We make farm machinery and sell it through dealers to growers and spray contractors. They want a battery-powered spray drone that one pickup can carry and two people can lift.

1. Carry 25 L (25 kg) of liquid. Spray up to 6 L/min on each side, both sides together or either alone. Droplet size must be adjustable in flight.
2. Fly on our pack: 67.5 V, 30 Ah, 13 kg, 193 × 184 × 322 mm. Its supplier will shape the handle, ledges and contacts to suit. It must change without tools.
3. With a full tank, total thrust must be at least 1.4 times the weight.
4. Hover and spray for 8 minutes at full-tank weight, with a fifth of the charge left.
5. Weigh no more than 42 kg with the pack and an empty tank.
6. Fold by hand, without tools, into 1.2 × 1.2 × 0.8 m. No folding joint may work loose in flight.
7. Have a filling opening at least 150 mm wide. Draining and cleaning the filter must need no tools.
8. Withstand rain, hosing down and crop chemicals at 0 to 45 °C.
9. Work at night, hold its line to a few centimetres, and sense terrain and obstacles.
10. Survive landing with a full tank at twice its standing weight.
11. We expect to sell 2,000 a year. Parts and assembly should cost under $5,000 without the pack. Processes and suppliers are open.

---

## What 25 litres asks of the lift

I estimate 36 kg with the pack and an empty tank, so 61 kg full, or 598 N. At the 42 kg limit it is 67 kg, and 1.4 times that weight is 920 N. Four rotors of 245 N give 980 N.

Each rotor is 960 mm across, which is 0.724 m². Full-tank hover needs 150 N and 1.4 kW of ideal power per rotor. I assume 0.65 for blades and drive together and add 0.66 kW for spraying. The total is 9.3 kW, or 137 A.

Landing at twice the weight puts 300 N on each of four feet.

## Main choices

| Choice | Taken | Alternative | Why it loses |
|---|---|---|---|
| Rotors | four | six of 153 N | two more motors, controllers and hinges against the cost aim |
| Rotor size | 960 mm | 760 mm | at 67 kg it draws about 192 A, so 24 Ah lasts 7.5 min |
| Droplets | spinning discs | pressure nozzles | droplet size is tied to nozzle and flow |
| Arm lock | pin and wedging collar | pin alone | its play reaches the rotor |
| Blades | glass-filled nylon | carbon-filled nylon | thinner blades, but dearer material |

Six rotors could survive a motor failure. Four can't, and that hazard stays open. A failed motor drops the whole drone, so the flight controller has to hold it inside a mapped field cleared of people, below 7 m/s and 8 m above the ground, and stop the other three rotors within 0.2 s. In that time they can add 3 × 245 N / 36 kg × 0.2 s = 4.1 m/s. At worst the drone then lands 18 m on and, at a friction of 0.5, slides 12 m more. It therefore keeps 40 m from the edge of the cleared ground, which leaves 10 m for wind and bouncing. Beside open roads that strip stays unsprayed. The limits and the cut-off are to be proved over empty ground before release. The buyer has yet to say whether such a fall and the unsprayed strip will do; if not, the drone needs six rotors.

## A frame that straddles the tank

Two 20 × 50 × 2.5 mm box beams stand 224 mm apart, centre to centre. The tank drops between them and its shoulder rests on them, so its screws only hold it down. Cast bulkheads join the beams and carry the arms.

At full thrust a beam sees about 245 N × 0.58 m = 142 N m at its 14 mm lead hole. The section left there has a modulus of about 2,590 mm³, which gives 55 MPa, or about 165 MPa at the hole's edge. 6061-T6 yields at about 240 MPa.

The pack slides down behind the tank. It stands on the beams and the rear bulkhead. Two steel pins locate it before the contacts meet, and a moulded latch holds it.

## Arms that fold past each other

The front arms fold back 106° and the rear arms forward 116°. The front arm lies above the rear one in a ribbed clip on each beam. Open, the rotor discs clear each other by about 280 mm.

Thrust bends the hinge by 245 N × 0.606 m = 148 N m. The pin alone would carry this on two short bushes 41.6 mm apart. Their 0.06 mm clearance would let the rotor move about ±0.9 mm. So a collar on an M58 × 3 thread wedges over a tapered half ring on the socket, 28 to 36 mm out from the pin. Three and a half turns move it 10.5 mm and free the arm.

A sprung tab drops into one of 20 notches in the collar. It allows tightening and blocks loosening until a thumb presses it.

The carbon tube is 40 × 36 mm. Where it leaves the sleeve it sees 245 N × 0.54 m = 132 N m, or 61 MPa. With most fibres lengthwise such a tube bears over 300 MPa; the lay-up has to be fixed with its supplier.

## Rotors, discs and pumps

| Axis | Needs | Has |
|---|---|---|
| Rotor, direct drive | about 6.5 N m in hover, briefly 11 N m at 3,500 rpm | 8 N m rated, 16 N m peak |
| Spray disc | 0.1 kg/s × 41 m/s × 0.033 m = 0.14 N m | 0.16 N m rated at 12,000 rpm |
| Pump | 6 L/min at an estimated 1.4 bar | 6 L/min at 1.8 bar |
| Radar | the scanner only | bought with its motor |
| Folds | a hand | no drive |

No rotor needs a gearbox. Either of the two 6902 bearings can carry the 245 N thrust alone: along the shaft such a light bearing takes about a quarter of its static rating of 2 kN, or 500 N.

A blade weighs about 135 g and pulls 0.135 × 366² × 0.20 = 3.6 kN. Its eye is 42 mm across round a 14 mm bush and 13.4 mm high. After coring, about 296 mm² remains beside the bush, so the mean stress is 12 MPa. The hole's edge sees several times that, and thrust also bends the thinner neck; both stresses have to be worked out for warm, wet nylon. Two 7075 plates, 6 and 4 mm thick, hold the pivots from both sides.

One pump feeds each disc, so either side can spray alone. The discs hang under the rear motors.

## Legs, lights and radar

Each leg frame is one bent 28 × 2 mm tube. A front foot loaded at the forward end of its flat gives 300 N × 0.105 m = 32 N m at the socket, or 32 MPa in the tube. A bar ties the rear legs. A bracket ties the front ones and carries the radar below the body, 143 mm off the ground. Two floodlights clamp to the front legs.

## Pieces and processes at 2,000 a year

| Pieces | Material | Process and what it asks |
|---|---|---|
| Bulkheads, sockets, collars, motor clamps and housings, controller lids, spray box | A380 | die casting; draft, with machining only at working faces |
| Beams, rear bar | 6061-T6 | sawn section; beams drilled |
| Leg frames | 6061-T6 | bent soft in one plane, then aged |
| Arm sleeves | 6061-T6 | turned, notched and drilled |
| Rotor plates | 7075-T6 | laser cut, pivot holes reamed |
| Lids, pump bracket | 5052-H32 | laser cut; bracket bent twice |
| Blades, clips, trays, brackets, battery guides | PA6-GF30 | moulding; ribs and cores instead of thick lumps |
| Covers, radome | ASA | moulding |
| Tank | HDPE | blow moulding, 3 mm wall, blind pockets for inserts |
| Cap, manifold | PP | moulding, threads cut afterwards |
| Motor shafts; spindles and pivot sleeves | 42CrMo4; stainless 303 | turning |
| Gaskets | EPDM sheet and foam | die cutting |

Bought parts include the pack and its socket, motor windings and magnets, carbon tubes, pumps, valves, flowmeters, radar, antennas, lamps, bearings and screws.

## Keeping water from the electronics

The flight and power boards lie in separate bays in the bulkheads. Each lid squeezes 3 mm foam to 2 mm, and a membrane lets the bay breathe. Leads leave through slit grommets or sealant. Speed controllers lie on the arms under finned lids, with potting below their boards. The motors stay vented for cooling, with resin-coated windings and sealed bearings.

The front arms' power leads run inside the beams. All arm leads pass beside the hinge pins with a rubber guard, then run inside the tubes. Spray hoses pass the rear hinges and come out at the ends of the rear arms.

## Assembly and service

1. Join bulkheads, beams and legs, then add the bracket, rear bar and radar.
2. Fit the clips, battery guides and boards.
3. Build the tank with its drain valve, pumps and flowmeters and lower it in.
4. Bolt on the hinge sockets, pin in the finished arms and fit the blades.
5. Connect leads and hoses, fit the pack's socket, seal the bays, close the covers, balance the rotors and slide in the pack.

An atomizer comes off with one plug, one hose and two bolts. The strainer unscrews by hand from below. Under a full tank that would pour crop chemicals over the hand, so the tank has its own drain valve in front of the pumps, with a locking lever and a 10 mm bore, to empty it first. A hose from the box pushes onto it and leads 25 L into a low tray in an estimated 5 min. About 0.15 L stays behind, 0.03 L on the tank's floor, 0.04 L in the manifold and pumps and 0.08 L in the hoses, so the strainer still asks for gloves and a cup.

## Check against the brief

The model doesn't yet have the hinge switches that are needed before release. The drain hose and the blade straps lie loose in the box and aren't modelled.

1. **Liquid and spray:** the pumps are rated for 6 L/min a side. The tank is laid out for 25 L, but its volume has to be worked out from the model. Line loss and droplet range are to be tested.
2. **Pack:** size and tool-free change are met: the bay takes 193 × 184 × 322 mm with 1.5 mm to spare in front and behind, and the pack lifts out once a thumb releases the latch. Full thrust draws up to 4 × 75 = 300 A, which the pack's supplier must confirm.
3. **Thrust:** 980 / 598 = 1.64 by calculation; to be tested on a thrust stand. Air at 45 °C is about a tenth thinner, which leaves 1.48 at the same speed, and only 1.35 at the 42 kg limit. The rotor speed and current needed in such heat have to be worked out.
4. **Hover:** 24 Ah / 137 A gives about 10 min; to be tested.
5. **Mass:** 36 kg is an estimate; to be weighed. Two people would lift 18 kg each, or 11.5 kg with the pack out.
6. **Folding:** about 0.97 × 0.9 × 0.7 m by layout, without tools; the size is to be measured, and the lock tested under vibration. Only light friction holds the folded blades, so four straps in the box tie them to the arms, red so that none is left on. That no joint may work loose is missed as yet: the lock has no sensor, so the pilot must look at it. A glance can miss a loose collar, so before release each hinge needs a sealed switch that keeps the rotors from starting until the collar is wedged home. Its place, its lead and its trip point have to be worked out: a wedged collar stands within 0.5 mm of its place, and one that is a turn loose stands 3 mm back.
7. **Filling and cleaning:** met; the neck is 182 mm inside where 150 mm is asked, and neither the drain valve nor the strainer needs a tool. The draining time is to be tested.
8. **Weather and chemicals:** to be tested. The blade eyes need a spin test when warm and wet, because nylon weakens then.
9. **Night and guidance:** two floodlights, two RTK antennas and a scanning radar are fitted; performance is to be tested.
10. **Landing:** the leg tube's 32 MPa, or 64 MPa if only two feet touch, is well below its yield of 240 MPa; the whole load path needs a drop test.
11. **Cost:** not costed; parts and assembly must be priced against the $5,000 before release. Four rotors, hand folding, glass-filled blades and cast or moulded repeat parts serve it.

design.py (build123d, millimetres) builds the pieces and their assembly, and ends with product, the parts list, where each made piece names the folder of its shop programs. Its other words: bodies: what moves as one, the first standing still; joins: how the copies of a body hold; joints: a tree, each at 0 in the pose drawn; stops: copies that meet at the end of a range; cables: drawn only; order: each copy with the way it comes from, and how far; show: about six seconds of the product at work; bends: pressed aside as the other moves; limbs: a latch, tab or flap that bends as part of its piece; carries: the load of its use; yearly: how many are made in a year; spec: the ratings, loads, sizes and flows of such a product; drives: what moves each axis; tools: tool points with their payload; balances: it walks, flies, swims or balances. Part 1 of 6:

FILE: design.py
"""Folding 25 L spray quadcopter. Nose toward -y; arms 1 to 4 are front right, front left, rear right and rear left."""
import functools
from collections import namedtuple
from math import atan, cos, degrees, radians, sin, tan

from build123d import *


# ---------------------------------------------------------------- sizes
X, Y, Z = Vector(1, 0, 0), Vector(0, 1, 0), Vector(0, 0, 1)
SIDES = (1, -1)
DRAFT = 1  # degrees, on mouldings and die castings
WALL = 2.5  # of mouldings
GATE_FLAT = 0.4  # where a round rim is gated
FLAT_R = 3  # corners of lids and gaskets cut from sheet
CORE_D = {3: 2.5, 4: 3.3, 5: 4.2, 6: 5.0, 8: 6.8, 10: 8.5}  # tap drills
CLEAR_D = {2.2: 2.4, 2.9: 3.2, 3: 3.4, 3.5: 3.9, 4: 4.5, 5: 5.5, 6: 6.6}
PILOT_D = {2.2: 1.8, 2.9: 2.3, 3.5: 2.8}  # for thread-forming screws
Hole = namedtuple("Hole", "at along d depth tap thread reamed sink", defaults=(0, 0, False, 0))


def tapped(at, along, size, thread, beyond=4):
    return Hole(at, along, CORE_D[size], thread + beyond, size, thread)


def both(spots):
    """The spots and their mirror images across x = 0."""
    return [(side * x, *rest) for x, *rest in spots for side in SIDES if x or side > 0]


def whole(half):
    """A closed outline from its right half."""
    return [*half, *((-x, y) for x, y in reversed(half) if x)]


def polar(r, angle):
    return r * cos(radians(angle)), r * sin(radians(angle))


def ring(r, count, start=0):
    return [polar(r, start + 360 * k / count) for k in range(count)]


def around(count, axis=Z):
    return [Rot(*(axis * 360 * k / count)) for k in range(count)]


def way(at, axis):
    """The place of a part whose own z points along the axis."""
    return Plane(origin=at, z_dir=axis).location


def axis_of(place, direction=Z):
    return (place * Pos(direction)).position - place.position

# Arms: hinge point, sweep and rise of the tube, lean of the hinge pin, pin to motor, roll of the motor, fold
ArmSize = namedtuple("ArmSize", "hinge sweep rise lean reach roll fold band")
FRONT = ArmSize((176, -417, 486.5), -20, -2, -7, 604, 2.4, 106, -380)
REAR = ArmSize((159, 304, 416), 32.5, 3.5, -5, 606, -5.5, 116, -368)
TUBE_D, TUBE_BORE, TUBE_START, TUBE_END = 40, 36, 15, 47  # carbon tube; its end is counted from the motor axis
Arm = namedtuple("Arm", "name side size root pin tip spin")


def arm_places(name, side, size):
    """root: x along the arm, y the way it folds. pin: the same, z always up. tip: under the motor, z along its shaft."""
    sweep, rise = radians(size.sweep), radians(size.rise)
    hinge = Vector(side * size.hinge[0], *size.hinge[1:])
    along = Vector(side * cos(sweep) * cos(rise), sin(sweep) * cos(rise), sin(rise))
    level = Z.cross(along).normalized()
    rolled = lambda angle: along.cross(level) * cos(radians(angle)) + level * side * sin(radians(angle))
    hand = side if size is FRONT else -side
    frame = lambda origin, up: Plane(origin=origin, x_dir=along, z_dir=up).location
    return Arm(name, side, size, frame(hinge, rolled(size.lean) * hand), frame(hinge, rolled(size.lean)),
               frame(hinge + along * size.reach, rolled(size.roll)), -hand)


ARMS = [arm_places("front right", 1, FRONT), arm_places("front left", -1, FRONT), arm_places("rear right", 1, REAR), arm_places("rear left", -1, REAR)]

# Folding joint, along the arm from the hinge pin
SEAT_X, SOCKET_FLANGE, SOCKET_HALF, SOCKET_OPEN, SOCKET_STOCK = -45, 8, 31, 18, 0.8
SOCKET_BOLTS = [(y, z) for y in (-13, 8) for z in (-13, 13)]
SOCKET_DOWELS, DOWEL = [(-20, 0), (3, 0)], (4, 12)  # they set the roll of the arm; half of each is pressed into the bulkhead
SOCKET_RELIEF, RELIEF_HALF = [(-48, 13.5), (-42.5, 13.5), (-36, 1)], 7.8  # the floor of the notch that the lock tab's head swings into
SOCKET_WINDOW = (-36, -12, -17, 17)  # for the leads
PIN_D, PIN_LENGTH, BUSH_D, BUSH_LENGTH, BUSH_Z = 8, 65, 10, 5, 18.3  # ISO 7379 shoulder screw
TONGUE = ((28, 30.2), (36, 29.2))  # the cone that the collar wedges on: (x, radius)
TONGUE_ROOT, TONGUE_STOCK = (20, 30.8), 0.4  # cone and channel are turned in one chucking, so that the collar wedges within 0.5 of its place
SLEEVE_D, SLEEVE_TAIL, SLEEVE_END, SLEEVE_SEAT_D = 48, -10, 66, 40.2
CHANNEL_R, CHANNEL_END, CAST_CHANNEL = SLEEVE_D / 2 + 0.06, 10.5, (24.15, 0.5)  # the sleeve's seat in the socket: as bored, and its radius and offset as cast
SLEEVE_NOTCH, GUARD_T = (-8, 27), 1.5  # centre and width; the leads pass here, over a rubber guard, when the arm is folded
THREAD_D, THREAD_PITCH, THREAD_X = 58, 3, (38, 52)
COLLAR_TURNS, COLLAR_TURNS_OFF = 3.5, 5.5  # until the arm folds, and until the collar slides free on the tube
THREAD_CORE_D, THREAD_RELIEF, CONE_END = 54.8, 5, 36.9  # the collar's cone runs on past the tongue, so that it always wedges
COLLAR_RING, RING_X, RING_GROOVE = (44, 2.5), 58.7, (44.6, 3.3)  # O-ring that seals the thread
COLLAR_D, COLLAR_X, COLLAR_LIP_X, COLLAR_GROOVES = 70, (28, 60), 57, 20
# The lock tab is a pawl: its tooth springs into notches in the collar's mouth, lets the collar tighten, and stops it from loosening until a thumb presses the tab
TAB_X, TAB_SCREW_X, TAB_HALF, TAB_TOP = (6.5, 27.5), 10.4, 7.5, 27.5
TAB_ROOT_X, TAB_LEAF, TAB_SWING = 14, 1, 7.5  # where its leaf starts, how thick that is, and the degrees that free the collar
BUTTON_X, BUTTON_HALF, SHELF_Y = (20.2, 26.8), 7.2, 28.4  # the solid head that the thumb presses, and its shelf under the tooth
TOOTH_END, TOOTH_R, TOOTH_HALF, TOOTH_RAMP = 33, 31.5, 2, 2.2
NOTCH_END, NOTCH_R, NOTCH_HALF = 34.5, 32.1, 2.4
# The tube pin clocks the tube in the sleeve and backs up the glue. It stands beside the tab's head and takes the side load of 10 N m on the collar off the leaf
TUBE_PIN, TUBE_PIN_X, TUBE_PIN_TOP = (5, 14), 24.6, 31.3
TUBE_PIN_Z = TOOTH_HALF + 0.1 + TUBE_PIN[0] / 2
SOCKET_HOLES = [Hole((0, 0, PIN_LENGTH / 2), -Z, PIN_D + 0.03, PIN_LENGTH + 1, reamed=True),
                *(Hole((SEAT_X, y, z), X, DOWEL[0] + 0.03, SOCKET_FLANGE + 2, reamed=True, sink=DOWEL[0] + 1) for y, z in SOCKET_DOWELS)]
SLEEVE_HOLES = [Hole((0, 0, SLEEVE_D / 2), -Z, BUSH_D, SLEEVE_D + 1, reamed=True), tapped((TAB_SCREW_X, SLEEVE_D / 2, 0), -Y, 3, 7.5, 1.5),
                Hole((TUBE_PIN_X, SLEEVE_D / 2, TUBE_PIN_Z), -Y, TUBE_PIN[0], 9, reamed=True)]

# Band on the tube
BAND_HALF, BAND_R, BAND_BULGE, BAND_SCREW_Y, BAND_SCREW_X = 16, 23.4, 2.8, -23.3, 7
BAND_POCKET, BAND_FLOORS = 4.8, (4, -5.6)  # the screws lie sunk in pockets above and below the slit
BAND_HOLES = [hole for x in (-BAND_SCREW_X, BAND_SCREW_X) for hole in (
    Hole((x, BAND_SCREW_Y, BAND_FLOORS[0]), -Z, CLEAR_D[2.2], BAND_FLOORS[0] - 0.3), Hole((x, BAND_SCREW_Y, 0), -Z, PILOT_D[2.2], 1 - BAND_FLOORS[1]))]

# Motor clamp, about its middle
CLAMP_X, CLAMP_HALF, CLAMP_R, CLAMP_FLANGE, CLAMP_GAP, DECK_Z = -2.5, 41, 23.5, 5.5, 0.5, 34
KEEL_HALF, KEEL_PITCH, KEEL_Z, KEEL_BOSS_Y = 3, 20, 27, 21
FLANGE_Z, FLANGE_HOLES, FLANGE_SCREW_X = -28.5, (-22.5, -7.5, 7.5, 22.5), 34
CLAMP_WINDOW, CLAMP_PAD = (7, 23, -14, 11), 24
# Four screws draw the motor's base down on the milled decks, through an ear of each half; they take the rotor's moments, and the keel only its torque
EAR_HALF, EAR_END, EAR_Z, EAR_SEAT_Y, DECK_STOCK = 13.5, 33.5, 28.5, -24.5, 0.8
MOTOR_SCREWS, MOTOR_BOSS = both([(8, -28.5)]), (9, 46)
CLAMP_HOLES = [tapped((-FLANGE_SCREW_X, -CLAMP_FLANGE, FLANGE_Z), Y, 4, 7, 1), tapped((0, -CLAMP_PAD, 0), Y, 4, 6, 1),
               *(Hole((x, y, DECK_Z), -Z, CLEAR_D[4], DECK_Z - EAR_Z + 0.5) for x, y in MOTOR_SCREWS)]

# End cap with the arm's light, along the tube from the motor axis
CAP_START, CAP_END, CAP_NOTCH, LIGHT_X, LIGHT_D, LENS_END, LENS_FACETS = 39, 56, 7, 53, 41, 70, 14
CAP_SCREW_X, CAP_PAD = 43, 24.8
CAP_HOLES = [Hole((CAP_SCREW_X, side * CAP_PAD, 0), -Y * side, PILOT_D[2.2], 6) for side in SIDES]

# Speed controller on the tube
ESC_X, ESC_HALF, TRAY_Z, ESC_POST_Y = (-161, -46), 32, (21.5, 31), 25
STRAP_X, STRAP_PITCH, STRAP_FOOT_Z, STRAP_GAP = -124, 27, 17, 1
ESC_POSTS = [(x, side * ESC_POST_Y) for x in (STRAP_X - STRAP_PITCH, STRAP_X + STRAP_PITCH, -58) for side in SIDES]
ESC_SLOT, SLOT_R = (-151, -110, -13, 13), 6  # the leads come up from the tube
SLOT_SEAL, SEAL_LIP, SEAL_FLANGE = 1.9, 1.2, 4  # rubber that lines the slot; the tray's saddle squeezes its flange to 1.5
POTTING_Z, ESC_LEADS = 19, {"bus": 3, "light": 2.5, "atomizer": 3.5}  # the tray is potted from the board down past its plugs and lugs, so that the tube's air reaches neither
BOARD_T, ESC_BOARD_Z, LID_TOP, LID_HUMP, LID_FINS, FIN_X, FIN_PITCH = 1.6, 29.4, 48, 52, 9, -116.5, 5
COOLER_X, PHASE_ROWS, FET_HEIGHT, GAP_PAD = -85, (13.4, 0, -13.4), 0.7, (30, 6, 1.2)  # ribs of the lid that bear on the transistors' metal cans
COOLER_Z = TRAY_Z[1] + FET_HEIGHT + 1
PHASE_D, PHASE_WAYS = 5.5, [(7.5, 37.7), (0, 37.7), (-7.5, 37.7)]  # where the motor's 10 AWG leads leave the lid
LID_HOLES = [tapped((x, y, TRAY_Z[1]), Z, 3, 7.5, 2) for x, y in ESC_POSTS]
TRAY_TABS, LID_EAR = both([(ESC_HALF, x) for x in (STRAP_X, -74)]), (2.6, 1.4, 3.5)  # y and x of the tabs on the tray's rim; the lid has an ear over the first pair
ROD_X, ROD_END = -228, -177

# Motor, upward from the tube's axis
MOTOR_D, BASE_RIM_Z, BASE_TOP, BASE_VENTS = 100, 49, 78, 32
BEARING = (15, 28, 7)  # 6902-2RS C3
BEARING_Z, CLIP_T, CLIP_GROOVE_D, RETAINER_T, RETAINER_GROOVE_D = (37, 68), 1, 14.3, 1.2, 29.4  # DIN 471 15 and DIN 472 28
SPACER_D = (27.8, 25)  # between the outer rings
INNER_SPACER_D, SPACER_COLLAR = (19, 15.3), (24.4, 4)  # between the inner rings, so that no press force crosses the balls; its collar centres it
STATOR_SEAT_D, STATOR_D, STATOR_Z, STATOR_TEETH = 36, 89, (51.5, 76.5), 24
MAGNET_D, MAGNET_Z = (96, 89.8), (52.5, 76.5)
BELL_Z, BELL_HUB_Z, BELL_VENTS, SPIGOT_D = (52.5, 88), 81, 12, 19
SHAFT_HEAD_D, SHAFT_HEAD_T, SHAFT_END, SHAFT_PRESS = 19.95, 3, 34.4, 0.06
SHIM = (21, 15, 0.3)  # DIN 988, chosen from 0.1 to 0.5 to take up the shaft's end play
CLIP_Z = BEARING_Z[0] - SHIM[2]
HUB_SCREWS = [(x * 11, y * 11) for x in SIDES for y in SIDES]
BASE_SCREWS = [(CLAMP_X + x, side * y) for x, y in MOTOR_SCREWS for side in SIDES]
BASE_HOLES = ([Hole((CLAMP_X + side * KEEL_PITCH, -KEEL_HALF, KEEL_Z), Y, CLEAR_D[5], 2 * KEEL_HALF + 1) for side in SIDES]
              + [tapped((x, y, DECK_Z), Z, 4, MOTOR_BOSS[1] - DECK_Z + 1.5, 0.5) for x, y in BASE_SCREWS])
BELL_HOLES = [tapped((x, y, BELL_Z[1]), -Z, 4, 10.5, 0.5) for x, y in HUB_SCREWS]

# Rotor head and blades
# Blades are weighed into pairs within 0.2 g, and each rotor is balanced to ISO 21940 G6.3 with putty under the bell's roof
PIVOT_R, PLATE_T, TOP_PLATE_T = 38, 6, 4  # the clamp is two plates of stock thickness
ROOT_T, ROOT_R = 13.4, 21
# Eye and neck are cored from below, by a ring of pins and by slots that run with the load, so that they mould free of voids
CORE_WIDTH, ROOT_SKIN, EYE_CORES, NECK_CORES, NECK_CORE_END = 3.2, 3.8, ring(14.2, 16), [(x, side * y) for x, y in ((19, 3.4), (17, 10.2)) for side in SIDES], (46, -0.5)
HUB_PLAN, HUB_CORNER, HUB_BORE, HUB_WINDOW, HUB_POST = [(12, -20), (54, -16), (54, 16), (12, 20)], 15, 20, 18, (8, 4.3)
PIVOT_D, PIVOT_FITS, PIVOT_HEAD = 10, (10.03, 9.97), (14, 2)  # a headed sleeve through both plates carries the blade: tight in the hub, free in the bush
PIVOT_THREAD, PIVOT_WASHER, BLADE_BUSH, BUSH_PRESS = 17, (12, 6.4, 1.6), (14, 13), 0.04
WASHER_D, WASHER_T, BLADE_RING, RING_GAP = 22, 0.5, (10, 2), 1.6  # thrust washers; an O-ring under the lower one gives the blade its friction
PLATE_GAP = RING_GAP + ROOT_T + 2 * WASHER_T
HEAD_HEIGHT = PLATE_T + PLATE_GAP + TOP_PLATE_T
BLADE_Z = BELL_Z[1] + PLATE_T + RING_GAP + WASHER_T + ROOT_T / 2
HUB_HOLES = [Hole((x, 0, PLATE_T), -Z, d, PLATE_T + 1, reamed=True) for x, d in ((0, HUB_BORE), *both([(PIVOT_R, PIVOT_D)]))]
PLATE_HOLES = [Hole((side * PIVOT_R, 0, 0), Z, PIVOT_D, TOP_PLATE_T + 1, reamed=True, sink=PIVOT_D + 1) for side in SIDES]
# From the pivot: span, leading edge, chord, thickness, pitch angle. A tenth of the chord thick, so that even warm, wet nylon neither diverges nor flutters below 5000 rpm
BLADE_ROWS = [(9, 15.5, 31, 12.4, 0), (18, 15.5, 31, 12, 0), (30, 15.5, 33, 9.6, 1.5), (45, 18, 41, 6.2, 14), (64, 22, 60, 6.2, 22), (88, 24, 73, 6.2, 22), (120, 24, 72, 6.2, 19.5),
              (170, 23, 66, 6.2, 16), (230, 21, 57, 6, 13), (295, 18.5, 48, 5.2, 10.5), (358, 16, 40, 4.1, 9), (405, 13, 33, 3, 8), (430, 9, 26, 2.2, 7.5), (442, 1, 14, 1.6, 7)]
BLADE_EDGE, BLADE_CAMBER, NECK_EDGE = 0.9, 0.045, {9: 5.6, 18: 5.6, 30: 5.2, 45: 4, 64: 2.3, 88: 1.3}  # the neck is a full section, for strength

# Frame: it falls toward the tail. Its own z = 0 is the underside of the side beams.
FRAME_PITCH, FRAME_Z = 5, 416
FRAME = Pos(0, 0, FRAME_Z) * Rot(-FRAME_PITCH, 0, 0)
BEAM_X, BEAM_W, BEAM_H, BEAM_WALL, BEAM_Y = 112, 20, 50, 2.5, (-366, 243)
FLOOR, FRONT_TOP, REAR_TOP, SEAT_THREAD = 4, 70, 62, 14  # bulkheads
BEAM_SEATS, BEAM_PLAY, BEAM_SEAT_R, BEAM_SEAT_STOCK = ((BEAM_Y[0] - 0.5, -304.5), (153.5, BEAM_Y[1] + 0.5)), 0.4, 8, 0.4  # milled in the channels, front and rear
FRONT_FEET, REAR_FEET = (-404, -344, -316), (166, 232)  # screws through beam and bulkhead into the leg sockets
FRONT_PLAN = [(0, -437), (127, -437), (145, -388), (127, -374), (127, -303), (97.4, -303), (97.4, -366), (0, -366)]
FRONT_ROOM = [(0, -433), (116, -433), (132, -389), (123.5, -378), (123.5, -300), (100.5, -300), (100.5, -370), (0, -370)]
REAR_PLAN = [(0, 294), (76, 294), (97.6, 270), (97.6, 152), (126.4, 152), (126.4, 258), (134, 268), (107, 313), (99.4, 308.4), (84, 332.6), (0, 332.6)]
REAR_BOX = (90, 300, 372)  # round the power board
REAR_WEB, WEB_Y = [(70, 0), (73, 49), (79, 49), (86, 45), (96, 45), (104, 51), (104, 0)], 297  # carries the rear arms' bending under the cable way
SEAT_GROOVE, SEAT_POCKETS = ((126.4, 264.6), (106, 297)), [((118.6, 277), (113.4, 285.2)), ((107.4, 294.8), (102.6, 302.4))]  # cored from below, clear of the bolts
REAR_ROOM = [(0, 298), (78, 298), (100.6, 272), (100.6, 149), (123.4, 149), (123.4, 261.5), (86.5, 320.3), (86.5, 368), (0, 368)]
FLIGHT_POSTS, POWER_POSTS, POST_H, POWER_POST_H = both([(64, -422), (64, -381)]), both([(66, 317.5), (66, 353.5)]), 10, 14
# The flight board rides with a steel plate on silicone: 0.28 kg on 2 N/mm swing at 14 Hz, and pass on a fifth of the rotors' unbalance in the slowest hover, at 35 Hz
DAMPER, DAMPER_STUD, MASS_HALF, MASS_T, BOARD_SPACER = (8, 8), 6, (70, 26), 4, (6, 3.2, 3)
FLIGHT_BOARD_Z = POST_H + DAMPER[1] + MASS_T + BOARD_SPACER[2]
NOSE_POSTS, TAIL_POSTS = both([(82, -372)]), both([(62, 366)])  # full height
# Each bulkhead's board lies in a sealed bay. The lid squeezes a foam gasket down to collars round its screws and breathes through a membrane; the channels outside drain
FOAM_T, FOAM_SQUEEZED, FOAM_GRIP = 3, 2, 0.96  # closed-cell EPDM foam; its holes are cut this share of what stands in them
ROOF_T, FLIGHT_ROOF, POWER_ROOF, STOP_D = 2, FRONT_TOP + FOAM_SQUEEZED, REAR_TOP + FOAM_SQUEEZED, {3: 5.4, 4: 6.4}
FOAM_HOLE = {size: round(FOAM_GRIP * d, 1) for size, d in STOP_D.items()}
FLIGHT_LID_POSTS, POWER_LID_POSTS, PLUG_LID_POSTS = both([(26, -440.5), (76, -440.5), (30, -362.5)]), both([(70.5, 300), (45, 365.5)]), both([(22, 302)])
FLIGHT_LID_PLAN = [(117, -446.5), (137, -390), (127.5, -374), (127.5, -356.5)]
POWER_LID_PLAN = [(104, 294), (91.5, 316), (91.5, 373.5)]
FLIGHT_RIM, LID_BOSS = (-84, 84, -445, -358), (8.4, 14)  # it carries the lid's screws outside the walls
BAY_WALL_X, BAY_WALL_T, BAY_WALL_Y, BAY_NOTCH = 75, 4.7, (-434.5, -368.5), (-407, -389, 45)  # cross walls of the flight bay, and the notch for a slit grommet in each
BAY_WAY_Z, BAY_WAYS = 52, {"supply": (5, -401.5), "lamp": (3.5, -394)}  # diameter and y
FLIGHT_WINDOW, POWER_WINDOW = [(71, -430.5), (71, -372.5)], [(82, 339), (82, 359)]  # in the gaskets
BREATHER, BREATHER_D, BREATHER_AT = (13, 0.3), 3, ((0, -401.5), (0, 349))
FLOOR_BOSS, FLOOR_THREAD, BONDED_WASHER = 11, 10.5, (7.2, 4.1, 1)  # screws from below end blind, and those that pass the floor have a sealing washer
DRAIN_D, FRONT_DRAINS, REAR_DRAINS, PAN_DRAINS = 5, both([(93, -375)]), both([(95, 289)]), both([(30, 379)])
# Two steel pins locate the pack and its socket, and take the pack's side loads off the contacts
GUIDE_PINS, GUIDE_PIN, PIN_NOSE, PIN_STUD, PIN_PLAY = both([(52, 305.5)]), (10, 61), (4, 12), 12, 0.15
PLUG_POSTS, PLUG_FOOT_Z, PLUG_FOOT, PLUG_HALF = both([(36, 303.5)]), (55, REAR_TOP), (61, 298.6, 336), 40
CHEEK_POSTS, PAN_POSTS, CRADLE_SCREWS = both([(85, -420), (30, -379)]), both([(40, 340)]), both([(26, 305)])
GUIDE_Y, CLIP_Y, CLIP_HALF, CLIP_SCREWS = 99, -92, 11, [(y, z) for y in (-17, 17) for z in (12, 38)]
RIVET_NUT_D, RIVET_NUT_HEAD, RIVET_NUT_LENGTH, CLIP_FOOT_T = 6, 0.8, 9, 4.5  # M4 rivet nuts in the beams
CLIP_FOOT_X = BEAM_X + BEAM_W / 2 + RIVET_NUT_HEAD
BUMPER, BUMPER_AT = (12, 9), [(215.8, 80), (222.3, -76.5)]  # a folded arm squeezes its cellular bumper by 4.3, and is held behind it with 60 N
TANK_SCREW_Y, TANK_SCREW_Z, HOSE_HOLE_Y, LEAD_HOLE_Y = (-152, -48), 25, -262, 50
Lane = namedtuple("Lane", "web beam port hinge", defaults=(None, None))  # where a lead lies: over the rear web, in the beam, in a port, beside the hinge pin
LANES = {"plus": Lane((85, 57.3), (108, 44), (4, -1), (9, 6)), "minus": Lane((85, 50), (108, 37.3), (-4, -1), (12, 0)), "bus": Lane((93, 58.5), (113, 45), (0, 5.5), (7, 11)),
         "hose": Lane(None, (108.6, 14.5), None, (7, -7)), "supply": Lane((94, 51), (116.4, 18))}
ARM_LEADS, WEB_HEADING, WEB_SEAL_T = {"plus": 6.3, "minus": 6.3, "bus": ESC_LEADS["bus"]}, Vector(21, -28, -2), 4.4  # sealant closes the power bay round the leads that cross its webs
NOSE_WAYS, RADAR_LEAD_D = {"radio": (4, -5, 0), "speaker": (2.5, 5, 0), "camera": (3, 0, -4)}, 4  # diameter, and place in the middle port
FRONT_PORT_X, REAR_PORT_Y, PORT_Z, LAMP_PORT = 100, 346, 36, (114, -376)  # for leads and hoses
CLIP_OUTLINE = [(CLIP_FOOT_X, 48), (127, 52), (127, 85), (166, 118), (179.3, 118), (179.3, 91), (183, 83), (191, 80), (224, 80), (226, 73), (218, 66), (190, 62), (166, 53), (157, 42),
                (157, 12), (168, -3), (205, -5), (224, -16), (230, -23), (226, -26), (197, -26), (187, -33), (184.3, -44), (184.3, -58), (188, -69), (198, -76.5), (229, -76.5),
                (238, -78), (237, -83), (203, -93), (175, -90), (128, -34), (CLIP_FOOT_X, 2)]
CLIP_RIBS = [((124, 60), (190, 63)), ((128, 86), (181, 87)), ((128, 62), (174, 116)), ((124, 26), (168, 58)), ((124, -2), (210, -8)), ((124, 22), (170, -5)),
             ((124, -4), (186, -34)), ((140, -46), (183, -50)), ((176, -88), (190, -70)), ((204, -91), (204, -76)), ((204, -26), (204, -8))]

# Landing gear: each frame lies in a plane that leans inward; corners as (y, z) of the tube's middle
LEG_D, LEG_WALL, LEG_BEND_R, LEG_TRACK, LEG_LEAN = 28, 2, 56, 177, 8
LEG_CORNERS = [(-375, 439), (-497, 180), (-524, 14), (-345, 14), (-226, 150), (36, 150), (166, 14), (352, 14), (201, 383)]
LEG_FLANGE, LEG_SOCKET_T, LEG_SOCKET_L, LEG_BOLT = 22, 8, (40, 78), (26, 60)  # front, rear
LEG_GATE_X = 21.7  # a flat for the gate
LEG_SEAT_D, LEG_CORE = LEG_D + 0.2, (LEG_D / 2 - 0.25, 0.013, 0.4)  # bored for an epoxy bond; as cored: radius at the mouth, taper, stock on the shoulder
CROSS_Z, BAR_Z, LAMP_Z, BAR_D, BAR_WALL, BAR_HALF, SLEEVE_R, SPLIT = 337, 137, 106, 20, 1.5, 141, 17, 0.5


def leg_point(y, z, side=1):
    return Vector(side * (LEG_TRACK - z * tan(radians(LEG_LEAN))), y, z)


def leg_line(k, z, side=1):
    """The point at height z on the straight from corner k to the next, and the way up along it."""
    a, b = (leg_point(*corner, side) for corner in LEG_CORNERS[k:k + 2])
    up = (a - b if a.Z > b.Z else b - a).normalized()
    return a + up * ((z - a.Z) / up.Z), up


def leg_place(side):
    return Pos(side * LEG_TRACK, 0, 0) * Rot(0, -side * LEG_LEAN, 0)


def between_legs(k, z):
    """x across, y up the legs, z forward; with the legs' x there and their lean."""
    at, up = leg_line(k, z)
    return Plane(origin=(0, at.Y, z), x_dir=X, z_dir=X.cross(Vector(0, up.Y, up.Z))).location, at.X, degrees(atan(-up.X / Vector(0, up.Y, up.Z).length))


def leg_socket_place(end, side):
    """Under the bulkhead, z down the leg, x square to the leg frame."""
    at, up = leg_line((0, 7)[end], 400, side)
    under = Plane(FRAME * Pos(0, 0, -FLOOR))
    top = at + up * ((under.origin - at).dot(under.z_dir) / up.dot(under.z_dir))
    return Plane(origin=top, x_dir=axis_of(leg_place(side), X), z_dir=-up).location


CROSS, CROSS_LEG_X, CROSS_LEAN = between_legs(0, CROSS_Z)
BAR, BAR_LEG_X, BAR_LEAN = between_legs(7, BAR_Z)
LAMPS = [Plane(origin=at, x_dir=axis_of(leg_place(side), X), z_dir=up).location for side in SIDES for at, up in [leg_line(1, LAMP_Z, side)]]
CROSS_PLAN = [(0, -30), (72, -30), (90, -28), (107, -36), (115, -36), (128, -33), (120, 35), (103, 34), (86, 20), (72, 16), (0, 16)]
CROSS_SCREWS, COVER_SCREWS = both([(103, 27), (109, -28), (92, 2), (75, 11), (75, -24)]), both([(28, 2), (46, -20), (0, -20)])
CROSS_FACE, COVER_FACE, CROSS_BACK, MOUNT_SCREWS = 3, 8, -16, both([(14, 6), (24, -9)])
CROSS_RIBS, COVER_CREASE = (70.4, 79.6), -12
TEE_SCREWS, TEE_LENGTH, CLAMP_BOSS = [(-27, 17.5), (-27, -17.5)], 52, 8.5
LAMP_SIZE, LAMP_FACE, LAMP_BACK, LAMP_PITCH, LAMP_LEAD_Z = (56, 96), -43, -19, 21, 28
LAMP_SCREWS, LAMP_SCREW_Y = [(0, 10), (0, -10)], -14.1
RADAR_Y, RADAR_D, RADAR_Z, RADAR_FLANGE, RADAR_EAR_R, RADAR_EAR_T, MOUNT_HALF, MOUNT_END = -335, 88, (143, 268), 5, 48.5, 3.8, 55, -280
MOUNT_SLOPE = (-385, 300)  # where the side walls start to fall, and how low they end
RADAR = Pos(0, RADAR_Y, RADAR_Z[1]) * Rot(-0.6, 0, 0)  # the mount's floor has draft
RADAR_SCREWS = both([(28, 0)])


def into(place, other):
    return place.inverse() * other


def seat_holes(arms):
    seats = [into(FRAME, arm.root) * Pos(SEAT_X, 0, 0) for arm in arms]
    return ([tapped((seat * Pos(0, y, z)).position, axis_of(seat, -X), 6, SEAT_THREAD, 0.5) for seat in seats for y, z in SOCKET_BOLTS]
            + [Hole((seat * Pos(0, y, z)).position, axis_of(seat, -X), DOWEL[0], DOWEL[1] / 2 + 2, reamed=True) for seat in seats for y, z in SOCKET_DOWELS])


UPRIGHT = axis_of(FRAME.inverse())
# Ports for leads and hoses, each from the side where its rubber bush goes in
FRONT_PORTS = ([Hole((x, FRONT_PLAN[0][1] + 0.4, PORT_Z), Y, 22, 6) for x in (-FRONT_PORT_X, 0, FRONT_PORT_X)] + [Hole((0, FRONT_PLAN[-1][1] - 0.4, PORT_Z), -Y, 12, 6)]
               + [Hole((x, y, 0), -Z, 8, FLOOR + 1) for x, y in both([LAMP_PORT])])
REAR_PORTS = [Hole((side * (REAR_ROOM[-2][0] - 0.5), REAR_PORT_Y, PORT_Z), X * side, 24, 5) for side in SIDES]
# Each grommet's hole, the wall that it takes and, where it seals, the diameter and place of each lead; the sealing ones are slit, so that lugs and plugs needn't pass
GROMMETS = {"Cable bush 8": (8, 4.1), "Cable bush 14": (14, 2.6), "Cable bush 22": (22, 4.4), "Cable bush 12": (12, 4.4, (RADAR_LEAD_D, 0, 0)), "Nose grommet": (22, 4.4, *NOSE_WAYS.values()),
            "Cable bush 24": (24, 3.8, *((d, *LANES[lane].port) for lane, d in ARM_LEADS.items())), "Leg grommet": (8, 3, (BAY_WAYS["lamp"][0], 0, 0))}
BEAM_PORTS = [Hole((0, y, 0), Z, 14, 3) for y in (HOSE_HOLE_Y, LEAD_HOLE_Y)]
FRONT_HOLES = (seat_holes(ARMS[:2]) + [Hole((x, y, 0), -Z, CLEAR_D[6], FLOOR + 1) for x, y in both([(BEAM_X, y) for y in FRONT_FEET])]
               + [tapped((x, y, POST_H), -Z, 3, 8, 2) for x, y in FLIGHT_POSTS] + [tapped((x, y, FLIGHT_ROOF), -UPRIGHT, 4, 10) for x, y in NOSE_POSTS]
               + [tapped((x, y, -FLOOR), UPRIGHT, 4, FLOOR_THREAD, 1.5) for x, y in CHEEK_POSTS] + FRONT_PORTS
               + [tapped((x, y, FLIGHT_ROOF), -Z, 3, 8) for x, y in FLIGHT_LID_POSTS] + [Hole((x, y, 0), -Z, DRAIN_D, FLOOR + 1) for x, y in FRONT_DRAINS])
REAR_HOLES = (seat_holes(ARMS[2:]) + [Hole((x, y, 0), -Z, CLEAR_D[6], FLOOR + 1) for x, y in both([(BEAM_X, y) for y in REAR_FEET])]
              + [tapped((x, y, POWER_POST_H), -Z, 3, 8, 2) for x, y in POWER_POSTS] + [tapped((x, y, POWER_ROOF), -Z, 4, 10) for x, y in TAIL_POSTS]
              + [tapped((x, y, PLUG_FOOT_Z[0]), -Z, 4, 11) for x, y in PLUG_POSTS] + [tapped((x, y, PLUG_FOOT_Z[0]), -Z, 6, PIN_STUD + 2) for x, y in GUIDE_PINS]
              + [tapped((x, y, POWER_ROOF), -Z, 3, 8) for x, y in POWER_LID_POSTS] + [Hole((x, y, 0), -Z, DRAIN_D, FLOOR + 1) for x, y in REAR_DRAINS]
              + [tapped((x, y, -FLOOR), Z, 4, FLOOR_THREAD, 1.5) for x, y in PAN_POSTS] + [Hole((x, y, 0), -Z, CLEAR_D[4], FLOOR + 1) for x, y in CRADLE_SCREWS]
              + [Hole((side * REAR_BOX[0], REAR_PORT_Y, PORT_Z), -X * side, port.d, port.depth) for side, port in zip(SIDES, REAR_PORTS)])
BEAM_HOLES = ([hole for y, size in (*((y, 6) for y in FRONT_FEET[1:] + REAR_FEET), (GUIDE_Y, 4)) for hole in (Hole((0, y, BEAM_H), -Z, 11, 4), Hole((0, y, 0), Z, CLEAR_D[size], 4))]
              + BEAM_PORTS)


def beam_holes(side):
    out = X * side
    return (BEAM_HOLES + [Hole((side * BEAM_W / 2, CLIP_Y + y, z), -out, RIVET_NUT_D, 4) for y, z in CLIP_SCREWS]
            + [hole for y in TANK_SCREW_Y for hole in (Hole((side * BEAM_W / 2, y, TANK_SCREW_Z), -out, 10, 4), Hole((-side * BEAM_W / 2, y, TANK_SCREW_Z), out, CLEAR_D[6], 4))])


def leg_holes():
    """Cross holes of the leg frame, in its own place."""
    here = lambda place: into(leg_place(1), place)
    bolts = [here(leg_socket_place(end, 1)) * Pos(-LEG_D / 2, 0, LEG_BOLT[end]) for end in (0, 1)]
    pins = [Plane(origin=here(Pos(at)).position, x_dir=X, z_dir=axis_of(here(Location()), up)).location * Pos(0, -LEG_D / 2, 0) for at, up in (leg_line(0, CROSS_Z), leg_line(7, BAR_Z))]
    outlet = here(LAMPS[0]) * Pos(0, -LEG_D / 2, LAMP_LEAD_Z)
    return ([Hole(at.position, X, 5.3, LEG_D + 1) for at in bolts] + [Hole(at.position, axis_of(at, Y), 6, LEG_D + 1) for at in pins]
            + [Hole(outlet.position, axis_of(outlet, Y), 8, 4)])


def leg_socket_holes(end, side):
    frame = into(leg_socket_place(end, side), FRAME)
    return ([tapped((frame * Pos(side * BEAM_X, y, -FLOOR)).position, axis_of(frame, -Z), 6, LEG_SOCKET_T + 3, 0.5) for y in (FRONT_FEET, REAR_FEET)[end]]
            + [Hole((-SLEEVE_R - 1.5, 0, LEG_BOLT[end]), X, 5.3, 2 * SLEEVE_R + 4)])


CLIP_HOLES = [Hole((CLIP_FOOT_X, y, z), X, CLEAR_D[4], CLIP_FOOT_T + 0.2) for y, z in CLIP_SCREWS]
MOUNT_HOLES = ([Hole((CROSS * Pos(x, y, CROSS_BACK)).position, axis_of(CROSS, -Z), CLEAR_D[3.5], 3.5) for x, y in MOUNT_SCREWS]
               + [Hole((RADAR * Pos(x, y, 0)).position, axis_of(RADAR), d, 5) for x, y, d in (*((*spot, CLEAR_D[4]) for spot in RADAR_SCREWS), (0, 0, 16))])

# Nose: the corners of its facets before rounding, right half; it parts at its widest line
NOSE_SPLIT, CREASE_R = 482, 6
NOSE_RIM = [(58, -537, 482), (113, -512, 482), (161, -463, 482), (178, -415, 482), (172, -365, 482), (137, -312, 482)]
NOSE_ABOVE = [(66, -530, 517), (152, -462, 524), (173, -413, 524), (133, -314, 524), (58, -497, 552), (108, -448, 568), (48, -448, 576), (48, -340, 576), (124, -400, 564), (100, -322, 568)]
NOSE_BELOW = [(128, -472, 452), (160, -425, 457), (128, -314, 457), (62, -506, 436), (60, -485, 430), (116, -412, 430), (100, -330, 430)]
NOSE_FLOOR, NOSE_EAVE, NOSE_SCREW_Z, LOWER_END = 424, 526, 488, -360
HATCH, HATCH_END, HATCH_GAP = [(60, 482), (74, 517), (112, 570), (114, 590)], -392, 0.3
ARM_NOTCH = whole([(150, -445), (205, -465), (205, -290)])
ANTENNA_AT, ANTENNA_Z, ANTENNA_D = both([(147, -413)]), (590, 651), (36, 29)
DENT, DENT_Y = [(46, 420), (31, 456)], -489
CHIN_Z, CHIN_FRONT, CHIN_SCREWS, CAMERA_Z, CAMERA_SIZE = 404, -493, both([(38, -446)]), 421, (42, 34, 14)
VENTS, RADIO_POSTS, RADIO_Z, SPEAKER_D = both([(66, -452)]), both([(32, -466)]), 440, 28  # radio and speaker
CAMERA_SCREWS = both([(14, CAMERA_Z - 6)])
STUB_AT, STUB_D, STUB_LENGTH, STUB_STUD = (40, -396), 8, 27, (6, 9)  # the mobile network's antenna, under the nose


def on_facet(a, b, c, share):
    """A screw's place on the facet through three corners, at that share of the way from a to b."""
    a, b, c = Vector(a), Vector(b), Vector(c)
    out = (b - a).cross(c - a).normalized()
    at, slope = a + (b - a) * share + out * CREASE_R, out.cross(b - a).normalized()
    return at + slope * ((NOSE_SCREW_Z - at.Z) / slope.Z), out


def mirror_x(v, side):
    return Vector(side * v.X, v.Y, v.Z)


SHELL_SCREWS = [(mirror_x(at, side), mirror_x(out, side)) for at, out in (on_facet(*NOSE_RIM[:2], NOSE_ABOVE[0], 0.85), on_facet(*NOSE_RIM[1:3], NOSE_ABOVE[1], 0.86)) for side in SIDES]
HATCH_SCREWS = [on_facet((-58, -537, 482), NOSE_RIM[0], NOSE_ABOVE[0], share) for share in (0.1, 0.9)]
NOSE_WELLS = [(FRAME * Pos(x, y, FLIGHT_ROOF)).position + Z * ROOF_T / UPRIGHT.Z for x, y in NOSE_POSTS]
CHEEK_TOPS = [(FRAME * Pos(x, y, -FLOOR)).position for x, y in CHEEK_POSTS]
SHELL_HOLES, HATCH_HOLES = ([Hole(at, -out, CLEAR_D[2.9], WALL + 0.1) for at, out in screws] for screws in (SHELL_SCREWS, HATCH_SCREWS))
LUG_HOLES = [Hole(at - out * WALL, -out, PILOT_D[2.9], 9) for at, out in SHELL_SCREWS + HATCH_SCREWS]
CHIN_HOLES = [Hole((x, CHIN_FRONT, z), Y, d, 3.5) for x, z, d in (*((*spot, CLEAR_D[3]) for spot in CAMERA_SCREWS), (0, 414, 8))]

# Tail covers, in the frame's coordinates
TAIL_SPLIT, TAIL_FRONT, TAIL_EAVE = -12, 297, 66
TAIL_RIM = [(78, 420, -12), (120, 384, -12), (135, 335, -12), (130, 280, -12)]
TAIL_ABOVE = [(70, 408, 60), (116, 372, 70), (127, 315, 84), (124, 280, 84), (112, 315, 116), (110, 280, 116), (86, 325, 132), (86, 280, 132), (50, 375, 116)]
TAIL_BELOW = [(118, 335, -38), (112, 280, -38), (62, 385, -38)]
TAIL_NOTCH = [(92, 280), (92, 310), (160, 353), (160, 280)]

# Battery and its guides, in the frame's coordinates
PACK_HALF, PACK_Y, PACK_Z, PACK_HEAD, PACK_PLAY, PLUG_Y, PLUG_TOP = 96.5, (108, 292), (-192, 130), (61, 336), 1.5, (309, 333), 84
GUIDE_PLAN = [(72, -170), (92, -120), (108, -62), (124, -22), (124, 0), (101, 0), (101, 44)]
CRADLE_PLAN = [(108, -196), (116, -186), (116, -70), (88, -46), (88, -FLOOR)]
GUIDE_PAD = 4  # over each nut
GUIDE_STUDS = both([(107, -36), (91, -77), (86, -110), (68, -158)])  # screws along its edge
PACK_LEDGES = [((-BEAM_X, BEAM_X, 116, 176), BEAM_H), ((-106, 106, 220, 248), REAR_TOP)]  # it stands on the side beams and the rear bulkhead, each side of its middle
PACK_NOSE, BLADE_PLAY, BLADE_HALF, BLADE_H = (7, 18), 0.8, (36, 7), 16  # its tapered foot finds the bay, and its sprung contacts float round the socket's blades
HORN_X, HORN_TOP, HORN_RAMP = (24, 40), 180, 25  # two horns of the guide lead the pack past the latch
LATCH_HALF, LATCH_T, LATCH_TOP, LATCH_HOOK, LATCH_SWING = 15, 3, 152, 6, 4.5  # a tongue of the guide hooks over the pack
GUIDE_FACE, HOOK_Z = PACK_Y[0] - PACK_PLAY, PACK_Z[1] + 0.8
GUIDE_HOLES = [Hole((x, GUIDE_Y, 0), -Z, CLEAR_D[4], GUIDE_PAD + 0.5) for x in (-BEAM_X, BEAM_X)]
CRADLE_HOLES = [Hole((x, y, -FLOOR), -Z, CLEAR_D[4], GUIDE_PAD + 0.5) for x, y in CRADLE_SCREWS]

# Tank, 25 L: three rounded lumps, given by their corners before rounding (right half)
TANK_WALL, TANK_R, TANK_CREASE_R, TANK_SIDE, TANK_FRONT, TANK_FLOOR = 3, 12, 4, 97, -212, 168
TANK_LOWER = [(55, -200, 186), (85, -173, 226), (85, -27, 226), (52, 58, 226), (48, -180, 180), (48, -40, 180), (55, -200, 520), (85, -173, 520), (85, -27, 520), (56, 78, 520)]
TANK_CHEST = [(48, -196, 388), (72, -252, 446), (84, -190, 420), (80, -272, 520), (84, -190, 520), (60, -150, 400), (60, -150, 520)]
TANK_SHOULDER = [tuple((FRAME * Pos(x, y, BEAM_H + TANK_R)).position) for x, y in ((88, -285), (130, 60), (112, 73))]  # it lies on the side beams, and the screws only hold it down
TANK_UPPER = [*TANK_SHOULDER, (88, -278, 552), (130, 66, 540), (112, 79, 560), (72, -215, 606), (100, -120, 620), (100, 77, 620)]
NECK_Y, NECK_D, NECK_Z, NECK_PITCH = -20, 188, (610, 681), 6
BEAD_H, BEAD_W, BEAD_Z, BEAD_TURNS, CAP_PLAY, CAP_GROOVE, CAP_RELIEF = 2, (2.8, 1.8), 660, 1.5, 0.4, 3.15, (2, 9)  # the neck's thread
CAP_D, CAP_Z, CAP_GRIPS = 200, (655, 688), 16
GASKET_T, BOX_GASKET_T, SQUEEZED = 2, 1, 0.85
CAP_FLOOR, MANIFOLD_TOP = NECK_Z[1] + FOAM_SQUEEZED, TANK_FLOOR - GASKET_T * SQUEEZED
CAP_GASKET_D, OUTLET_GASKET_D = (NECK_D + 2 * CAP_PLAY + 0.6, NECK_D - 12), (32, 20.2)
CAP_LEAD_IN, SEAL_WASHER_T, MANIFOLD_FLAT = 2.5, 1.5, 12
INLET_RING, INLET_RING_X, INLET_GROOVE, INLET_BORE = (7.5, 1.5), 8.3, (7.6, 2), 5.6  # O-ring on each pump's inlet, from the manifold's axis
INLET_D, FLOAT_HOLE_D, FLOAT_WASHER = (10, 9.7), 6, (12, 4.3, 1.6)  # bore and spigot; wide holes let the bracket and the pumps follow the manifold
IMPELLER_D, IMPELLER_Y, EYE_D, MANIFOLD_FOOT, DRAIN_THREAD = 50, (-92, -85), 14, 97, 9  # 2.2 bar at 8000 rpm; hose, valve and elbow take 1.4 at 6 L/min
# The outlet clamps the manifold to the tank for good; the strainer screws into the manifold's foot, and its mouth stands in the outlet's bore
OUTLET_THREAD, OUTLET_LENGTH, STRAINER_THREAD, FINE_PITCH, STRAINER_D, STRAINER_Z = 20, 16, 16, 1.5, 12, (131, 159)
STRAINER_SEAT = MANIFOLD_FOOT - SEAL_WASHER_T * SQUEEZED
DRAIN_VALVE = (130, 62, 32)  # on a second outlet, in front of the pumps: height of its tail, and reach of tail and lever
OUTLET_Y, DRAIN_Y, FLOAT_X, FLOAT_Y, BRACKET_NUTS, NUT_HEAD = -80, -160, -32, -165, both([(34, -118), (34, -62)]), 3
# The tank's wall closes unbroken over pins in the mould, and a knurled insert is pressed hot into each of these blind pockets. Thread: diameter, depth in the wall, height of the collar
INSERTS = {5: (9, 10.5, BEAM_X - BEAM_W / 2 - TANK_SIDE), 4: (7, 8, NUT_HEAD)}
INSERT_END, POCKET_SPARE = 0.8, 1  # the insert's closed end, and room under it for the melt
METER_X, METER_Z, METER_SCREWS, SPARE_NUTS = 55, 222, [(-14, 20), (-14, -20)], both([(19, 231), (28, 214)])
PUMP_X, PUMP_Z, PUMP_D, PUMP_Y, PUMP_SCREWS = 42, 118, 60, (-160, -44), ring(21, 3, 90)
SHEET_T, BRACKET_HALF, BRACKET_Y, BRACKET_LOW, BRACKET_WINDOWS = 2, 72, (-130, 72), 78, (36, 20)
BOX_Y, BOX_HALF, BOX_WINDOW, BOX_Z, BOX_FINS = 30, (36, 38), (25, 34), 44, 9
BOX_TOP = BRACKET_LOW - BOX_GASKET_T * SQUEEZED
BOX_SCREWS, SPRAY_POSTS, SPRAY_BOARD_Z = both([(30, -32), (30, 32)]), both([(27, 0)]), 52.5  # about the box's middle
BOX_LEADS = {"pump": (4, -40), "meter": (3, 30), "float": (2.5, -90)}  # diameter, and angle round the supply lead in the grommet
BOX_LEAD_R, BOX_SUPPLY_D = 6, 6
BOX_HOLES = [tapped((x, y, BOX_TOP), -Z, 3, 8) for x, y in BOX_SCREWS] + [tapped((x, y, SPRAY_BOARD_Z), -Z, 3, 5.2, 1) for x, y in SPRAY_POSTS]

TANK_NUTS = {5: [way((FRAME * Pos(side * TANK_SIDE, y, TANK_SCREW_Z)).position, X * side) for side in SIDES for y in TANK_SCREW_Y],
             4: [way((x, y, TANK_FLOOR), -Z) for x, y in BRACKET_NUTS] + [way((side * (METER_X + x), TANK_FRONT, METER_Z + z), -Y) for side in SIDES for x, z in METER_SCREWS]
             + [way((x, TANK_FRONT, z), -Y) for x, z in SPARE_NUTS]}

# Atomizer, downward from the tube's axis
ATOMIZER_X, CAN_D, CAN_Z, CAN_SPIGOT_D, CAN_SCREW_Z = -10, 58, (-160, -200), 52, (-153, -207)
STALK = [(20, -56), (19.5, -92), (14, -98), (14, -106), (28, -124), (28.6, -160)]
STALK_SEAM = (19.2, -85)  # a groove round the stalk: radius and height of its root
STALK_RIBS, HANGER_FACE = (-16, -6, 6, 16), CLAMP_FLANGE + 5
# The atomizer's lead ends in a sealed socket that the stalk's halves hold by its square neck: stalk and atomizer come off with a plug, a hose and two bolts
COUPLER_Z, COUPLER_NECK, COUPLER_X, COUPLER_THREAD, COUPLER_ELBOW = -76, 6, (16.5, 19.85, 22, 28), 8, (11, 34, -61)
BLEED_Z, BLEED_FACE, BLEED_THREAD = CAN_Z[1] + 58, 10, (5, 6)  # a thumb screw above the drip valve's seat lets the air out of pump and hose
HANGER_PITCH, SNOUT_END, SNOUT_FLOOR, INLET_Z, HOSE_X = 15, -285, -270, -278, 45
SMALL_BEARING, DISC_D, DISC_Z, DISC_VANES = (8, 16, 5), 66, (-289, -304), 18  # 688-2RS stainless
SPINDLE_TOP, SPINDLE_END, SPINDLE_FLAT, DRIVE_D, DRIVE_END = -214, -298, 3.3, 5, -226
SPINDLE_D, SPINDLE_SOCKET = (13, 10), 14  # head and neck; depth of the motor shaft's seat
SNOUT_MOUTH = (CAN_SPIGOT_D + 0.1, 12.5)  # bore and depth, on the motor's spigot
SNOUT_SEAT_D = SMALL_BEARING[1] - 0.05  # the bearing is pressed in
KEEPER_Z, KEEPER_Y = SNOUT_FLOOR + 7.5, 18.9  # two screws reach in over the bearing's outer ring
SNOUT_HOLES = [Hole((20, 0, INLET_Z), -X, 7, 5, reamed=True), *(hole for side in SIDES for hole in (
    Hole((0, side * CAN_D / 2, CAN_SCREW_Z[1]), -Y * side, CLEAR_D[3], 4), Hole((0, side * KEEPER_Y, KEEPER_Z), -Y * side, PILOT_D[2.9], 11)))]
SPINDLE_HOLES = [tapped((SPINDLE_D[0] / 2, 0, SPINDLE_TOP - 6), -X, 3, 5, 0.3)]

# Boards, each about its own middle: half length, half width
ESC_BOARD, FLIGHT_BOARD, POWER_BOARD, SPRAY_BOARD = (54.5, 29), (69, 25), (72, 23.5), (31.5, 25)
ESC_BOARD_X, FLIGHT_Y, POWER_Y, POWER_BOARD_T = -103.5, -401.5, 335.5, 2.5
ESC_BOARD_HOLES = [(x - ESC_BOARD_X, y) for x, y in ESC_POSTS]
FLIGHT_BOARD_HOLES, POWER_BOARD_HOLES = [(x, y - FLIGHT_Y) for x, y in FLIGHT_POSTS], [(x, y - POWER_Y) for x, y in POWER_POSTS]
PACK_VOLTS, ROTOR_AMPS, PEAK_AMPS = 67.5, 75, 110  # at full thrust, and in the windings at peak torque
ATOMIZER_AMPS, LIGHT_VOLTS = 3.5, 10.5  # at the atomizer's 200 W; what is left of 12 V behind the arm light's resistor
# Where the leads meet the boards. Power leads end in ring lugs, which pass every bore (the sealing bushes are slit), and are screwed to terminals soldered in the boards
TERMINAL, MAIN_TERMINAL = (9, 3.5, 6, 4), (14, 5, 9, 6)  # diameter, height, spigot, thread
LUG_D, LUG_T, SUPPLY_LUG, PHASE_LUG = 9, 1.2, (7, (7, 0, 3.4), 45, 9), (6, (6, 0, 3), 0, 7)  # barrel: diameter, start, rise, length
ESC_SUPPLY, ESC_PHASES, PHASE_TURNS = {"plus": (-27, 6.5), "minus": (-27, -6.5)}, [(41.5, y) for y in PHASE_ROWS], (-20, 0, 20)
ESC_PLUGS, LIGHT_PLUG = {"bus": (-15, 0), "light": (-15, -6.5), "atomizer": (-15, 6.5)}, (0, -6)
ARM_SUPPLY = {FRONT: {"plus": (30, -17), "minus": (30, -4)}, REAR: {"plus": (48, 17), "minus": (48, 4.5)}}
ARM_TERMINALS = both([spot for pair in ARM_SUPPLY.values() for spot in pair.values()])
MAIN_SUPPLY, ARM_BUS = both([(11.5, 12.5)]), {FRONT: (25, 19), REAR: (35, 19)}
POWER_PLUGS = {"data": (0, -17), "flight": (14.5, -18), "spray": (-14.5, -18)}
LINK_W, LINK_T, LINK_Y = 14, 3, (312, 336.5, 355)  # copper links from the socket down to the power board: start, upright, end
POWER_BOARD_TOP, FLIGHT_BOARD_TOP = POWER_POST_H + POWER_BOARD_T, FLIGHT_BOARD_Z + BOARD_T
LINK_FOOT, LINK_SCREW_Y = POWER_BOARD_TOP + MAIN_TERMINAL[1], 319
FLIGHT_PLUGS = {"supply": (54, 0), "lamp": (44, 20), "radar": (0, 18), "radio": (-15, -18), "camera": (0, -18), "speaker": (15, -18)}
SPRAY_PLUGS = {"supply": (0, -1), "pump": (21, -19.5), "meter": (17, -2.5), "float": (0, -20.5)}

# Standard screws and nuts: head diameter, head height, key; nut across flats, height
HEADS = {"ISO4762": {3: (5.5, 3, 2.5), 4: (7, 4, 3), 5: (8.5, 5, 4), 6: (10, 6, 5)}, "ISO7380": {3: (5.7, 1.65, 2), 4: (7.6, 2.2, 2.5), 6: (10.5, 3.3, 4)},
         "ISO10642": {3: (6.7, 1.85, 2), 4: (9, 2.5, 2.5)}, "ISO4026": {3: (3, 0, 1.5)}, "TAPPING": {2.2: (4.2, 1.8, 1.5), 2.9: (5.5, 2.4, 2), 3.5: (6.6, 2.9, 2.5)}}
NUTS = {"ISO10511 M3": (3, 5.5, 4), "ISO10511 M4": (4, 7, 5), "ISO10511 M5": (5, 8, 6.2), "ISO10511 M6": (6, 10, 7), "ISO4035 M6": (6, 10, 3.2), "ISO4035 M10x1": (10, 16, 5), "ISO4035 M12x1": (12, 18, 6)}


# ---------------------------------------------------------------- sketches and features
CUT, KEEP = Mode.SUBTRACT, Mode.INTERSECT
ACROSS = {"x": Plane.YZ, "y": Plane.XZ, "z": Plane.XY}


def poly(points, r=0):
    with BuildSketch() as sketch:
        Polygon(*points, align=None)
        if r:
            fillet(sketch.vertices(), r)
    return sketch.sketch


def rect(u0, u1, v0, v1, r=0):
    return poly([(u0, v0), (u1, v0), (u1, v1), (u0, v1)], r)


def dots(d, spots=((0, 0),)):
    with BuildSketch() as sketch:
        with Locations(*spots):
            Circle(d / 2)
    return sketch.sketch


def bars(lines, width):
    """A strip along each line (start, end): the sketches of ribs."""
    strips = []
    for a, b in lines:
        a, b = Vector(a), Vector(b)
        side = Z.cross(b - a).normalized() * width / 2
        strips += poly([tuple(p)[:2] for p in (a - side, b - side, b + side, a + side)]).faces()
    return Sketch(strips)


def draw(sketch, axis, start, *ends, taper=DRAFT, mode=Mode.ADD, at=(Location(),)):
    """Extrudes a sketch along x, y or z from start to each end, narrowing by the draft; at: the places of a pattern."""
    plane, sign = ACROSS[axis], -1 if axis == "y" else 1
    lumps = []
    for face in sketch.faces():
        halves = [Solid.extrude_taper(face, Z * abs(end - start), taper) if taper else Solid.extrude(face, Z * abs(end - start)) for end in ends]
        halves = [half if half.center().Z * sign * (end - start) > 0 else half.mirror(Plane.XY) for half, end in zip(halves, ends)]
        lump = halves[0].fuse(*halves[1:]) if len(halves) > 1 else halves[0]
        lumps += [place * plane.offset(sign * start).location * lump for place in at]
    add(lumps, mode=mode)


def spin(profile, axis=Z, at=(0, 0, 0), mode=Mode.ADD):
    """Revolves a profile of (radius, height) about an axis."""
    place = way(at, axis)
    revolve(place * Plane.XZ.location * poly(profile), Axis(at, axis), mode=mode)
